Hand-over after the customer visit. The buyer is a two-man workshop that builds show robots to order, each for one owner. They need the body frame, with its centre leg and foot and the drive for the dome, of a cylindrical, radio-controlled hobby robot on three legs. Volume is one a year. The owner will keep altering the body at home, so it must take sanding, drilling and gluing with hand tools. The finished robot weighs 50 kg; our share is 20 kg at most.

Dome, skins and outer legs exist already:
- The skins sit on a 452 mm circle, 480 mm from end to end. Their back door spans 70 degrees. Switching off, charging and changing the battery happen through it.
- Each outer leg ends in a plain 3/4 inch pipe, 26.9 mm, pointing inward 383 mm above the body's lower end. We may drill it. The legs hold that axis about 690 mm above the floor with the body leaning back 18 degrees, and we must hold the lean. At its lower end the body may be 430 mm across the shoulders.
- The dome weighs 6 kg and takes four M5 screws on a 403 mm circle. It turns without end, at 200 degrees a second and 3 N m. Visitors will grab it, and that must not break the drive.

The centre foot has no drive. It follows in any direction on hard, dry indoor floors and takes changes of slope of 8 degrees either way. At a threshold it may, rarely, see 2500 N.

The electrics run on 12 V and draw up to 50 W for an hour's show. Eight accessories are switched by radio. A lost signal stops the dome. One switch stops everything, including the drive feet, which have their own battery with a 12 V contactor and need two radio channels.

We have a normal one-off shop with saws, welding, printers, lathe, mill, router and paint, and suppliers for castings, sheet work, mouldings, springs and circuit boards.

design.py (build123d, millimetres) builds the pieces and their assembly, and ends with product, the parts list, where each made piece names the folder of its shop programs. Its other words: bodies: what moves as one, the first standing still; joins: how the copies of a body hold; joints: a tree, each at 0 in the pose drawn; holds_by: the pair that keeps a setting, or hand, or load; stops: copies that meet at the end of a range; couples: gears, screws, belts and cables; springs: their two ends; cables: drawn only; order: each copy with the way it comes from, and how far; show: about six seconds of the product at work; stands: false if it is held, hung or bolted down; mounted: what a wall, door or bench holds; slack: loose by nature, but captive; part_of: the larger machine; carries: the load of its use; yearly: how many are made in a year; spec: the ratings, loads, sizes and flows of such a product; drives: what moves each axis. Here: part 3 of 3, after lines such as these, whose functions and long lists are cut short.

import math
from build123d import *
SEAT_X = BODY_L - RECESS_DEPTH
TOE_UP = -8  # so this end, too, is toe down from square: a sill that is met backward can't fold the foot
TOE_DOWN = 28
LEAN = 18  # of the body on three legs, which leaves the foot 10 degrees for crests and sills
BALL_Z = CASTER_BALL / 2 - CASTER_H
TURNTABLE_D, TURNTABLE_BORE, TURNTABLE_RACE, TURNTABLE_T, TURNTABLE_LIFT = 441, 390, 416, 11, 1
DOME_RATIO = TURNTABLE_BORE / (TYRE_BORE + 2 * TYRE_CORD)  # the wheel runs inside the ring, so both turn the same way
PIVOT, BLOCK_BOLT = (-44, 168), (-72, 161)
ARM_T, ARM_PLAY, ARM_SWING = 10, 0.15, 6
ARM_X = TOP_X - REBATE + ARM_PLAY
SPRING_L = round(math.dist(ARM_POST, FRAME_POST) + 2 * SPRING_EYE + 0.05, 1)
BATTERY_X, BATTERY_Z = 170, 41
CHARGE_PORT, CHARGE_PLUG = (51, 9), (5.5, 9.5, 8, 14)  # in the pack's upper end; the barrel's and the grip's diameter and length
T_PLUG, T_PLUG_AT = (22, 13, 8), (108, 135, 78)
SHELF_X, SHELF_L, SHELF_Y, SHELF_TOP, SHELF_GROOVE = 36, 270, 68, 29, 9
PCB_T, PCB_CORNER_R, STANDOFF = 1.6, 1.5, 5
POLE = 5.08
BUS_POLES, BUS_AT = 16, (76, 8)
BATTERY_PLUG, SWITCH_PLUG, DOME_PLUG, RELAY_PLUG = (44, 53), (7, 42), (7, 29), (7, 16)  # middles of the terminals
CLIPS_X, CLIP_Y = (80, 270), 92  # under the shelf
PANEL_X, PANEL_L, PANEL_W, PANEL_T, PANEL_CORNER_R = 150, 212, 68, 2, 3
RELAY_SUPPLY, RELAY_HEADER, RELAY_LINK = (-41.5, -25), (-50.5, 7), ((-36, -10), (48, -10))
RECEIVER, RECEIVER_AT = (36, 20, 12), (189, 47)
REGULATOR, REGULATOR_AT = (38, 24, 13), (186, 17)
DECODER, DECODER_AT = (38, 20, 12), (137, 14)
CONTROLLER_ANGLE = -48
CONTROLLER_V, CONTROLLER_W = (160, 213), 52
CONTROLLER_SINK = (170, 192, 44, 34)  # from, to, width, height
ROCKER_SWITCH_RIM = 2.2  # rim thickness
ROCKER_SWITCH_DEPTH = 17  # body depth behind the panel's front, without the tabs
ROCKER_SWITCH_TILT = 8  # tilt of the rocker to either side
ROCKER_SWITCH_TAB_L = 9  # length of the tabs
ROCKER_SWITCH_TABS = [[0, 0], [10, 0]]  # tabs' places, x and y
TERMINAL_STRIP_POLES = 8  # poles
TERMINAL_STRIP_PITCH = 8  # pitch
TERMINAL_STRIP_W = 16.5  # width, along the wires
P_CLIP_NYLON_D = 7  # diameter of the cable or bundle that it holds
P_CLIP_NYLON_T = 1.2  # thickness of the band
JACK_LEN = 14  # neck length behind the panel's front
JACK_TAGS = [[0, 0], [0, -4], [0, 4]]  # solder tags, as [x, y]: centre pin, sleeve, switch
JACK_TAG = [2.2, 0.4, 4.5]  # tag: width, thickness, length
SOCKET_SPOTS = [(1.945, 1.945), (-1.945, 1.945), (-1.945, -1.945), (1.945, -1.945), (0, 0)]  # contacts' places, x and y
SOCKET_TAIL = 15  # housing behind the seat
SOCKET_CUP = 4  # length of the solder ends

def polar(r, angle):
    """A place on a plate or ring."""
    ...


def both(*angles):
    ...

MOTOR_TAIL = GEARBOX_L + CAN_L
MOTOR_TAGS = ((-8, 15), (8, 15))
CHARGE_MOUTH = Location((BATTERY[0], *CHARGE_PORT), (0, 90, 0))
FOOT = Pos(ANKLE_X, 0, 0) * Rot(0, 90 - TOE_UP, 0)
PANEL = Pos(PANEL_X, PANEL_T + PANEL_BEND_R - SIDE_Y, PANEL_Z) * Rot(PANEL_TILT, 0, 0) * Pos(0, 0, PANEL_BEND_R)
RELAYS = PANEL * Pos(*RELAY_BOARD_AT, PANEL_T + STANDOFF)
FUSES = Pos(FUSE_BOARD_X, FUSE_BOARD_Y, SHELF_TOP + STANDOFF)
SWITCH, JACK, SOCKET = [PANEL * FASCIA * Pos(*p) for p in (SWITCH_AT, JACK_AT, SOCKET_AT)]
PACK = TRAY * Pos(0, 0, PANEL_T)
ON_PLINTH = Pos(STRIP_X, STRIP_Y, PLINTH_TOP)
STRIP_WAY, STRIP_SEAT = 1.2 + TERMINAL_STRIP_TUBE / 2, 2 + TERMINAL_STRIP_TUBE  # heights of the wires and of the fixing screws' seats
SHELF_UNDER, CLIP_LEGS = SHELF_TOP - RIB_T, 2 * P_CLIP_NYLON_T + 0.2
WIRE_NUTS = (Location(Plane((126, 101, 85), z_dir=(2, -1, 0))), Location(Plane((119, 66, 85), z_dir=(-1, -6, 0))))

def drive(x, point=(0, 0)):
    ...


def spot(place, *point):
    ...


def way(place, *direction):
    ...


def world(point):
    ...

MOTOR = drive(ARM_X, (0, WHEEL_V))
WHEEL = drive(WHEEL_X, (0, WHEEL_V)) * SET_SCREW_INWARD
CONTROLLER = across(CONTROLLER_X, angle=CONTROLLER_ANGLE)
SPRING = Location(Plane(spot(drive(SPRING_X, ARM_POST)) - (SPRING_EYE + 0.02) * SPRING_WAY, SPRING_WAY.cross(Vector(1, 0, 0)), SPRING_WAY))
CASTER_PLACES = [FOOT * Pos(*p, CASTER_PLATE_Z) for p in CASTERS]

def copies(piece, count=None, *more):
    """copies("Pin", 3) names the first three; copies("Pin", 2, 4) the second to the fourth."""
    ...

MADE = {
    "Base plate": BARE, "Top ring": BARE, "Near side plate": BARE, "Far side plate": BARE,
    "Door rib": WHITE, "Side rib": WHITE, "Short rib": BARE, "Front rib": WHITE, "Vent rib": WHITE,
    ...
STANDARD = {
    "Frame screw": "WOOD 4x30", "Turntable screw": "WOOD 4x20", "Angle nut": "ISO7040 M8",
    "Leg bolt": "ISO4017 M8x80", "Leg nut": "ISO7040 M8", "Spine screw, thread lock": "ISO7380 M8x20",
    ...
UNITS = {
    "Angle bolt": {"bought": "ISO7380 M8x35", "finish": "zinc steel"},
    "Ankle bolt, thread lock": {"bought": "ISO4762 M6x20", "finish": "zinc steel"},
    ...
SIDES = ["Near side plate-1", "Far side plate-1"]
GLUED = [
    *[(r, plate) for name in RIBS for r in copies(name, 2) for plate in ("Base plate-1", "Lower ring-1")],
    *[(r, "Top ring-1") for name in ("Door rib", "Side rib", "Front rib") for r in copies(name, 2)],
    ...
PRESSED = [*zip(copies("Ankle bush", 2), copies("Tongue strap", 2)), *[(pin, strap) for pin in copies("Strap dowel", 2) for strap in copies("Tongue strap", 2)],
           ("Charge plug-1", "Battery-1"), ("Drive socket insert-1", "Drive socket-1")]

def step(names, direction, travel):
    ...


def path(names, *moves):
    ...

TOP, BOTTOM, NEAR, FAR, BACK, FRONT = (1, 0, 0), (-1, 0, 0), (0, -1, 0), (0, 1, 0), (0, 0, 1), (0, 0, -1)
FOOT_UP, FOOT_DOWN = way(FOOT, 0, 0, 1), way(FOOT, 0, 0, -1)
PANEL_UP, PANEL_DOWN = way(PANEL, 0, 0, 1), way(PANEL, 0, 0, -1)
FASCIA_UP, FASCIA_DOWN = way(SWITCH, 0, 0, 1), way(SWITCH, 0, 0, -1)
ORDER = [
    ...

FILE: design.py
    {"group": "panel", "steps": [
        {"put": ["Electronics panel-1"]}, step(["Master switch-1", "Master switch rocker-1"], FASCIA_UP, 30),
        step(["Charge jack-1", "Charge jack contacts-1"], FASCIA_UP, 25), step(["Drive socket-1", "Drive socket insert-1", "Drive socket contacts-1"], FASCIA_UP, 25),
        path(["Charge jack nut-1", "Drive socket nut-1"], Vector(FASCIA_DOWN) * 25, Vector(PANEL_DOWN) * 40),
        step(copies("Board spacer", 6, 9), PANEL_UP, 20), step("Relay board-1", PANEL_UP, 20),
        step(copies("Board screw", 4), PANEL_UP, 30), step(copies("Board nut", 4), PANEL_DOWN, 10),
        step(["Receiver-1", "Regulator-1", "Switch decoder-1"], PANEL_UP, 30)]},
    path("@panel", (0, 40, -40), (0, 60, 0), (0, 0, 240)), path(copies("Panel screw", 3), (0, 100, 0), (0, 0, 200)),
    step(copies("Riser", 2), TOP, 400), step(copies("Shoulder clamp", 2), TOP, 140),
    step(copies("Riser set screw", 4), BACK, 200), step(copies("Shoulder bolt", 2), TOP, 140), path(copies("Shoulder nut", 2), (-25, 0, 0), (0, 0, -50), (160, 0, 0)),

    {"group": "foot", "steps": [
        {"put": ["Ankle plate-1"]}, step("Ankle fork-1", FOOT_UP, 20), step(copies("Ankle washer", 4), FOOT_DOWN, 10),
        step(copies("Ankle bolt, thread lock", 4), FOOT_DOWN, 25), step(copies("Foot stud, thread lock", 4), FOOT_DOWN, 30), step(copies("Foot spacer", 4), FOOT_DOWN, 70),
        {"group": "casters", "steps": [
            {"put": ["Caster plate-1"]},
            *[step([f"Caster housing-{k}", f"Caster rim screws-{k}", f"Caster ball-{k}"], FOOT_DOWN, 100) for k in (1, 2, 3)],
            step(copies("Caster nut", 3), FOOT_UP, 25)]},
        step("@casters", FOOT_DOWN, 60), step(copies("Stud nut", 4), FOOT_DOWN, 100)]},
    step("@foot", FOOT_DOWN, 60), step("Ankle pin, thread lock-1", NEAR, 80),

    path(copies("Controller mount", 2), (-30, 0, 0), (0, *polar(80, CONTROLLER_ANGLE))),
    path(["Dome controller-1", "Controller heat sink-1"], (-3, 0, 0), (0, *polar(120, CONTROLLER_ANGLE - 3))),
    path(copies("Controller screw", 2), (-28, 0, 0), (0, *polar(60, CONTROLLER_ANGLE))),
    step("Frame post-1", TOP, 50), *[path(name, (-35, 0, 0), (0, 0, 40)) for name in ("Post washer-1", "Post nut, thread lock-2")],
    {"group": "drive", "steps": [
        {"put": ["Motor arm-1"]}, step(["Dome gearbox-1", "Dome motor-1", "Dome motor shaft-1"], BOTTOM, 40),
        step([*copies("Motor screw, thread lock", 4), "Arm post-1"], TOP, 35), step("Post nut, thread lock-1", BOTTOM, 120), step("Pivot sleeve-1", TOP, 20)]},
    path("@drive", (-3, 0, 0), (0, 0, -60), (175, 0, 0)),
    path("Pivot block-1", (-15, 0, 0), (0, 0, 100)), step(copies("Block washer", 2), TOP, 20), step(copies("Block bolt", 2), TOP, 60),
    path(copies("Block washer", 3, 4), (-20, 0, 0), (0, 0, 100)), path(copies("Block nut", 2), (-20, 0, 0), (0, 0, 100)),
    path("Arm spring-1", (-20, 0, 0), (0, 0, 80)), path(copies("Spring nut", 2), (-15, 0, 0), (0, 0, 80)),
    step(["Turntable outer ring-1", "Turntable inner ring-1"], TOP, 30), step(copies("Turntable screw", 6), TOP, 30),
    {"group": "wheel", "steps": [{"put": ["Dome wheel-1"]}, step("Tyre-1", BOTTOM, 20), step("Tyre-2", TOP, 20)]},
    step("@wheel", TOP, 40), path("Wheel set screw, thread lock-1", way(WHEEL, 50, 0, 0), (40, 0, 0)),
    path("Battery-1", (130, 0, 0), (0, -45, 0), (0, 0, 200)), {"put": ["Battery strap-1"], "in_place": "tied"},
    path("Charge plug-1", (15, 0, 0), (0, -60, 0), (0, 0, 150)), path("Battery plug-1", (0, -60, 0), (0, 0, 160)),
    *[path(name, Vector(way(place, 0, 0, 15)), (0, -20, 0), (0, 0, 200)) for name, place in zip(copies("Wire nut", 2), WIRE_NUTS)],
]


def wire(d, finish, start, *points, end, body="frame"):
    """start, end: a place and the way out of it; body carries the start."""
    spots = [Vector(p) for p in (start[0], *points, end[0])]
    ways = [Vector(start[1]), *[(b - a).normalized() + (c - b).normalized() for a, b, c in zip(spots, spots[1:], spots[2:])], -Vector(end[1])]
    return {"d": d, "finish": finish, "through": [[body if k == 0 else "frame", world(p), [round(v, 3) for v in w.normalized()]] for k, (p, w) in enumerate(zip(spots, ways))]}


def port(place, point, out):
    return spot(place, *point), way(place, *out)


def pole(board, middle, k, out):
    """The mouth of a screw terminal on a board, k poles from its middle."""
    return port(board, (middle[0] + 4.6 * out[0] - k * POLE * out[1], middle[1] + 4.6 * out[1] + k * POLE * out[0], PCB_T + 3.5), (*out, 0))


def module_end(size, at, side, y=0):
    return port(PANEL, (at[0] + side * (size[0] / 2 - 2), at[1] + y, PANEL_T + size[2] / 2), (side, 0, 0))


def module_side(size, at, x):
    return port(PANEL, (at[0] + x, at[1] + size[1] / 2, PANEL_T + size[2] / 2), (0, 1, 0))


def on_panel(*points):
    return [spot(PANEL, *p) for p in points]


def strip_pole(k, side):
    """The mouth of a pole on the strips' near side, -1, or their far side, 1."""
    return port(ON_PLINTH, ((k + 0.5 - TERMINAL_STRIP_POLES) * TERMINAL_STRIP_PITCH, side * (TERMINAL_STRIP_W / 2 - 3.5), STRIP_WAY), (0, side, 0))


def behind(place, point, depth):
    """A tab, tag or solder cup of a part in the fascia."""
    return port(place, (*point, -depth), (0, 0, -1))


def patch_wire(k):
    """Red for 12 V and white for 0 V, from the fuse board's row to the accessory strip."""
    start, end = pole(FUSES, BUS_AT, k - (BUS_POLES - 1) / 2, (0, -1)), strip_pole(k, -1)
    x0, x1 = start[0].X, end[0].X
    loop = WHITE_LOOPS[k // 2] if k % 2 else [(x0 + 16, 60 - k, 60), ((x0 + x1) / 2 + 6, 58 - k * 5 % 16 * 2, 60 + k % 4 * 1.5), (x1 - 14, 52 - k, 58)]
    return wire(2.2, WHITE_WIRE if k % 2 else RED, start, (x0 + 2, 69, 49), *loop, (x1 - 1, 65, 56), end=end)


RED, BLACK, WHITE_WIRE, YELLOW, ORANGE = "#c0202a plastic", "black plastic", "white plastic", "#e0d466 plastic", "#e8662c plastic"
WHITE_LOOPS = [
    [(96, 58, 66), (118, 34, 74), (140, 38, 86), (168, 54, 74)],
    [(108, 56, 66), (126, 28, 72), (150, 32, 82), (182, 52, 74)],
    [(122, 56, 68), (160, 20, 72), (184, 26, 86), (202, 52, 74)],
    [(134, 54, 68), (170, 16, 72), (196, 22, 82), (218, 50, 74)],
    [(150, 56, 68), (200, 42, 76), (222, 62, 98), (236, 56, 74)],
    [(162, 52, 68), (212, 0, 70), (230, -28, 78), (246, -6, 80), (256, 40, 68)],
    [(174, 54, 68), (230, 40, 74), (264, 48, 68)],
    [(186, 58, 68), (240, 50, 80), (266, 74, 104), (284, 70, 92), (290, 56, 70)],
]
RELAY_FEED = [(30, 88, 50), (48, 66, 72), (90, 12, 86), (113, -1, 86), (136, -16, 86), (148, -46, 86), (147, -80, 86), (135, -118, 88), (129, -143, 102), (139, -168, 110), (156, -174, 104)]
SWITCH_LEAD = [(316, 74, 5), (326, 20, -4), (300, -70, 6), (232, -112, 64), (216, -118, 96)]
DOME_FEED = [(318, 78, 9), (326, 20, 1), (330, -70, 14), (380, -90, 62), (432, -100, 88)]
CHARGE_LEAD = [(348, 149, 86), (362, 152, 62), (354, 152, 20), (340, 130, 8), (332, 80, -2), (326, -50, -8), (268, -110, 60), (252, -112, 98)]
SOCKET_FEED = [(294, 104, 50), (314, 100, 30), (324, 60, 2), (320, -60, 0), (292, -110, 62), (286, -112, 98)]
MOTOR_LEADS = ([(322, 6, 166), (302, 6, 150), (300, -12, 128), (316, -40, 118), (348, -52, 110), (392, -80, 106), (432, -96, 104)],
               [(326, -18, 172), (322, 10, 172), (350, 26, 166), (382, 12, 184), (388, -22, 184), (384, -52, 150), (404, -78, 120), (434, -92, 110)])
REGULATOR_FEED = [(174, -171, 104), (224, -184, 102), (288, -173, 104), (352, -166, 105), (371, -157, 110)]
NUT_MOUTHS = [port(place, (0, 0, 9), (0, 0, -1)) for place in WIRE_NUTS]
BATTERY_LEADS = [((BATTERY_X, y, 56), BOTTOM) for y in (124, 132)]
PLUG_IN, PLUG_OUT = [[port(Pos(*T_PLUG_AT), (side * T_PLUG[0] / 2, y, 0), (side, 0, 0)) for y in both(3)] for side in (1, -1)]
CONTROLLER_POLES = [port(CONTROLLER, (u, CONTROLLER_V[0] + 2.5, -PCB_T - 5), (0, -1, 0)) for u in (-12, -4, 4, 12)]


def shifted(points, *by):
    return [Vector(p) + Vector(by) for p in points]


def clipped(bend, k, layer):
    """Round the shelf's end and through its two clips, as one of a bundle of four."""
    run = [(x, CLIP_Y, SHELF_UNDER - P_CLIP_NYLON_T - P_CLIP_NYLON_D / 2) for x in (SHELF_X + 12, CLIPS_X[0] - 12, *CLIPS_X, CLIPS_X[1] + 12)]
    return shifted([bend, *run], 0, 2.6 * k - 1.3, 1.3 * layer)


# Rails and leads; a lost radio signal puts the controller to neutral, and the master switch cuts all but the charge jack.
#   12 V, 10 A: battery, its plug, wire nuts, main fuse on the fuse board, master switch, back to the fuse board (1.5 mm2)
#   12 V, 5 A: fuse board to the dome controller (1.5 mm2), and on to the dome motor, rated and limited to 3.5 A (0.75 mm2)
#   12 V, 5 A: fuse board to the relay board (1.5 mm2), on to the regulator (0.5 mm2, in twin ferrules), and to eight pairs on the strips (1 mm2)
#   12 V, 3 A: charge jack, centre plus, to the pack's own fused charging socket (0.5 mm2)
#   5 V, 3 A: regulator to receiver, and through its servo lead to the switch decoder
#   signals: receiver channel 1 to the dome controller, 2 to the switch decoder, 3 and 4 to the drive socket;
#     decoder to the relay board (yellow, nine cores, its 12 V core fused at 100 mA)
CABLES = [
    *[wire(2.5, colour, BATTERY_LEADS[k], (146, 126 + 7 * k, 62), end=PLUG_IN[k]) for k, colour in enumerate((RED, BLACK))],
    wire(2.5, RED, PLUG_OUT[0], (86, 126, 79), (88, 114, 82), (104, 110, 85), end=NUT_MOUTHS[0]),
    wire(2.5, RED, NUT_MOUTHS[0], (112, 110, 80), (102, 126, 64), (93, 146, 57), (87, 148, 43), end=pole(FUSES, BATTERY_PLUG, 0.5, (0, 1))),
    wire(2.5, BLACK, PLUG_OUT[1], (80, 126, 84), (90, 102, 91), (116, 88, 88), end=NUT_MOUTHS[1]),
    wire(2.5, BLACK, NUT_MOUTHS[1], (120, 86, 78), (102, 118, 62), (88, 140, 64), (83, 151, 56), (81.5, 147, 42), end=pole(FUSES, BATTERY_PLUG, -0.5, (0, 1))),
    *[wire(2.5, RED, pole(FUSES, SWITCH_PLUG, 0.5 - k, (-1, 0)), *clipped((22, 110, 24), k, -1), *shifted(SWITCH_LEAD, 3 * k, 0, -3 * k),
           end=behind(SWITCH, tab, ROCKER_SWITCH_DEPTH + ROCKER_SWITCH_TAB_L)) for k, tab in enumerate(ROCKER_SWITCH_TABS)],
    *[wire(2.5, colour, pole(FUSES, DOME_PLUG, 0.5 - k, (-1, 0)), *clipped((23, 100, 22), k, 1), *shifted(DOME_FEED, 3 * k, 5 * k - 2.5, 3 * k), end=CONTROLLER_POLES[k])
      for k, colour in enumerate((RED, BLACK))],
    *[wire(2, colour, port(MOTOR, (*MOTOR_TAGS[1 - k], -MOTOR_TAIL - 8), (0, 0, -1)), *MOTOR_LEADS[k], end=CONTROLLER_POLES[2 + k], body="motor arm") for k, colour in enumerate((BLACK, RED))],
    wire(2.8, RED, pole(FUSES, RELAY_PLUG, 0.5, (-1, 0)), *RELAY_FEED, end=pole(RELAYS, RELAY_SUPPLY, -0.5, (0, -1))),
    wire(2.5, BLACK, pole(FUSES, RELAY_PLUG, -0.5, (-1, 0)), *shifted(RELAY_FEED[:8], -3, 0, -6), *shifted(RELAY_FEED[8:], 2, -3, 0), end=pole(RELAYS, RELAY_SUPPLY, 0.5, (0, -1))),
    *[wire(1.4, colour, pole(RELAYS, RELAY_SUPPLY, k - 0.5, (0, -1)), *shifted(REGULATOR_FEED, 3 * k, 3 * k, 2 * k), end=module_end(REGULATOR, REGULATOR_AT, 1, 4 * k - 2))
      for k, colour in enumerate((ORANGE, BLACK))],
    wire(2.4, RED, module_end(REGULATOR, REGULATOR_AT, -1, 4), *on_panel((159, 32, 8)), end=module_end(RECEIVER, RECEIVER_AT, -1, -4)),
    wire(2.4, RED, module_end(RECEIVER, RECEIVER_AT, -1, 4), *on_panel((146, 50, 9), (137, 40, 9)), end=module_side(DECODER, DECODER_AT, 0)),
    *[wire(1.3, colour, module_end(RECEIVER, RECEIVER_AT, 1, 3 * k - 6), (385, 2 * k - 139, 134 + 2 * k), (410, k - 150, 133 + 2 * k),
           end=port(CONTROLLER, (2.5 * k - 2.5, CONTROLLER_SINK[1] + 5, -PCB_T - 8), (0, 0, -1))) for k, colour in enumerate((ORANGE, WHITE_WIRE, BLACK))],
    *[wire(1.3, colour, module_end(RECEIVER, RECEIVER_AT, 1, 2.5 + 1.6 * k), *shifted(on_panel((220, 50, 0), (208, 46, -11), (156, 34, -20), (138, 40, -22)), 1.6 * k, 0, 1.6 * k),
           end=behind(SOCKET, SOCKET_SPOTS[2 + k], SOCKET_TAIL + SOCKET_CUP)) for k, colour in enumerate((WHITE_WIRE, ORANGE, BLACK))],
    *[wire(1.4, colour, strip_pole(BUS_POLES - 2 + k, 1), *shifted(SOCKET_FEED, 5 * k, 0, 0), end=behind(SOCKET, SOCKET_SPOTS[1 - k], SOCKET_TAIL + SOCKET_CUP))
      for k, colour in enumerate((RED, BLACK))],
    wire(3, YELLOW, module_side(DECODER, DECODER_AT, -12), *on_panel((123, 44, 13), (104, 55, 17), (52, 54, 18), (29, 48, 31), (14, 43, 29)),
         end=port(RELAYS, (*RELAY_HEADER, PCB_T + 7), (0, 0, 1))),
    wire(2.2, YELLOW, port(RELAYS, (*RELAY_LINK[0], PCB_T), (0, 0, 1)), *[spot(RELAYS, x, RELAY_LINK[0][1], 13) for x in (-24, 6, 36)], end=port(RELAYS, (*RELAY_LINK[1], PCB_T), (0, 0, 1))),

    *[wire(1.4, colour, port(PACK * CHARGE_MOUTH, (0, 1.4 * k - 0.7, CHARGE_PLUG[3]), (0, 0, 1)), *shifted(CHARGE_LEAD, 1.4 * k, 0, 1.4 * k),
           end=behind(JACK, JACK_TAGS[k], JACK_LEN + JACK_TAG[2])) for k, colour in enumerate((RED, BLACK))],
    *[patch_wire(k) for k in range(BUS_POLES)],
]

product = {
    "name": "Home-built plywood astromech droid robot: body frame with centre leg and dome drive, stripped for service",
    "yearly": 1,
    "part_of": "three-legged astromech droid",
    "stands": False,
    "mounted": SIDES,  # the side plates' holes hang on those pipes, and the bolts through the shoulder clamps and the pipes' ends hold the tilt
    "pieces": {**{name: {"folder": name.lower().replace(" ", "_"), **entry} for name, entry in MADE.items()},
               **{name: {"bought": size} for name, size in STANDARD.items()}, **UNITS},
    "bodies": {
        "frame": ["Base plate-1"],
        "dome ring": ["Turntable inner ring-1"],
        "motor arm": ["Motor arm-1", "Dome gearbox-1", "Dome motor-1", *copies("Motor screw, thread lock", 4), "Arm post-1", "Post nut, thread lock-1", "Spring nut-1"],
        "dome wheel": ["Dome wheel-1", "Dome motor shaft-1", *copies("Tyre", 2), "Wheel set screw, thread lock-1"],
        "foot": ["Ankle fork-1", "Ankle pin, thread lock-1", "Ankle plate-1", "Caster plate-1",
                 *[c for name in ("Ankle washer", "Ankle bolt, thread lock", "Foot stud, thread lock", "Foot spacer", "Stud nut") for c in copies(name, 4)],
                 *[c for name in ("Caster housing", "Caster rim screws", "Caster nut") for c in copies(name, 3)]],
        **{f"ball {k}": [f"Caster ball-{k}"] for k in (1, 2, 3)},
        "rocker": ["Master switch rocker-1"],
    },
    "joins": [*[[a, b, "glue"] for a, b in GLUED], *[[a, b, "press"] for a, b in PRESSED], ["Master switch-1", "Electronics panel-1", "snap"],
              *[["Battery strap-1", held, "tie"] for held in ("Battery tray-1", "Battery-1")]],
    "joints": [
        {"name": "dome", "type": "hinge", "on": "frame", "moves": "dome ring", "at": world((SEAT_X + TURNTABLE_T / 2, 0, 0)), "axis": TOP},
        # The arm's 0 is no stop: there the spring presses the tyres on the ring
        {"name": "motor arm", "type": "hinge", "on": "frame", "moves": "motor arm", "at": world(spot(drive(ARM_X + ARM_T / 2, PIVOT))), "axis": TOP, "range": [-ARM_SWING, 0]},
        {"name": "dome wheel", "type": "hinge", "on": "motor arm", "moves": "dome wheel", "at": world(spot(MOTOR)), "axis": TOP},
        # The ankle and the balls have no drive: the floor moves them, and the balls turn without end
        {"name": "ankle", "type": "hinge", "on": "frame", "moves": "foot", "at": world(spot(FOOT)), "axis": FAR, "range": [0, TOE_UP + TOE_DOWN], "holds_by": "load"},
        *[{"name": f"caster {k}", "type": "ball", "on": "foot", "moves": f"ball {k}", "at": world(spot(place, 0, 0, BALL_Z)), "axis": FAR, "range": [-180, 180], "slack": True}
          for k, place in enumerate(CASTER_PLACES, 1)],
        {"name": "master switch", "type": "hinge", "on": "frame", "moves": "rocker", "at": world(spot(SWITCH, 0, 0, ROCKER_SWITCH_RIM / 2)), "axis": way(SWITCH, 0, 1, 0),
         "range": [0, 2 * ROCKER_SWITCH_TILT], "holds_by": ["Master switch-1", "Master switch rocker-1"]},
    ],
    "stops": [*[{"joint": "ankle", "at": at, "between": ["Leg cheek-1", "Ankle fork-1"]} for at in (0, TOE_UP + TOE_DOWN)],
              {"joint": "motor arm", "at": -ARM_SWING, "between": ["Motor arm-1", "Pivot block-1"]}],
    "couples": [{"follows": "dome wheel", "drive": "dome", "between": ["Tyre-1", "Turntable inner ring-1"], "friction": True, "ratio": DOME_RATIO}],
    "springs": [{"copy": "Arm spring-1", "from": ["motor arm", world(spot(SPRING))], "to": ["frame", world(spot(SPRING, 0, 0, SPRING_L))]}],
    # 1.1 N m and 200 rpm through 4.9 : 1. In a jam the tyres slip one way, near the peak; the other way they pull the arm in harder,
    # and the controller's limit, set to 3.5 A, holds the gearbox to its 1.1 N m
    "drives": [{"joint": "dome", "by": ["Dome gearbox-1", "Dome motor shaft-1"], "rated": 3, "peak": 4.5, "speed": 200, "brake": False}],
    # In use the dome, 6 kg, stands on its ring, and at a threshold the centre foot may take five times the droid's 50 kg
    "carries": [{"on": ["Turntable inner ring-1"], "newtons": 60, "way": BOTTOM}, {"on": copies("Caster ball", 3), "newtons": 2500, "way": FOOT_UP}],
    "cables": CABLES,
    "order": ORDER,
    "show": [{"move": {"master switch": 2 * ROCKER_SWITCH_TILT}, "seconds": 0.3},
             {"move": {"dome": 150, "ankle": TOE_UP + TOE_DOWN}, "seconds": 1.5},
             {"move": {"dome": -90, "ankle": TOE_UP + LEAN, **{f"caster {k}.turn": 170 for k in (1, 2, 3)}}, "seconds": 2},
             {"move": {"dome": 220, "ankle": 0}, "seconds": 2.5}],
    "spec": {"grams": 17000,
             "volts": 12, "watts": 50},
}
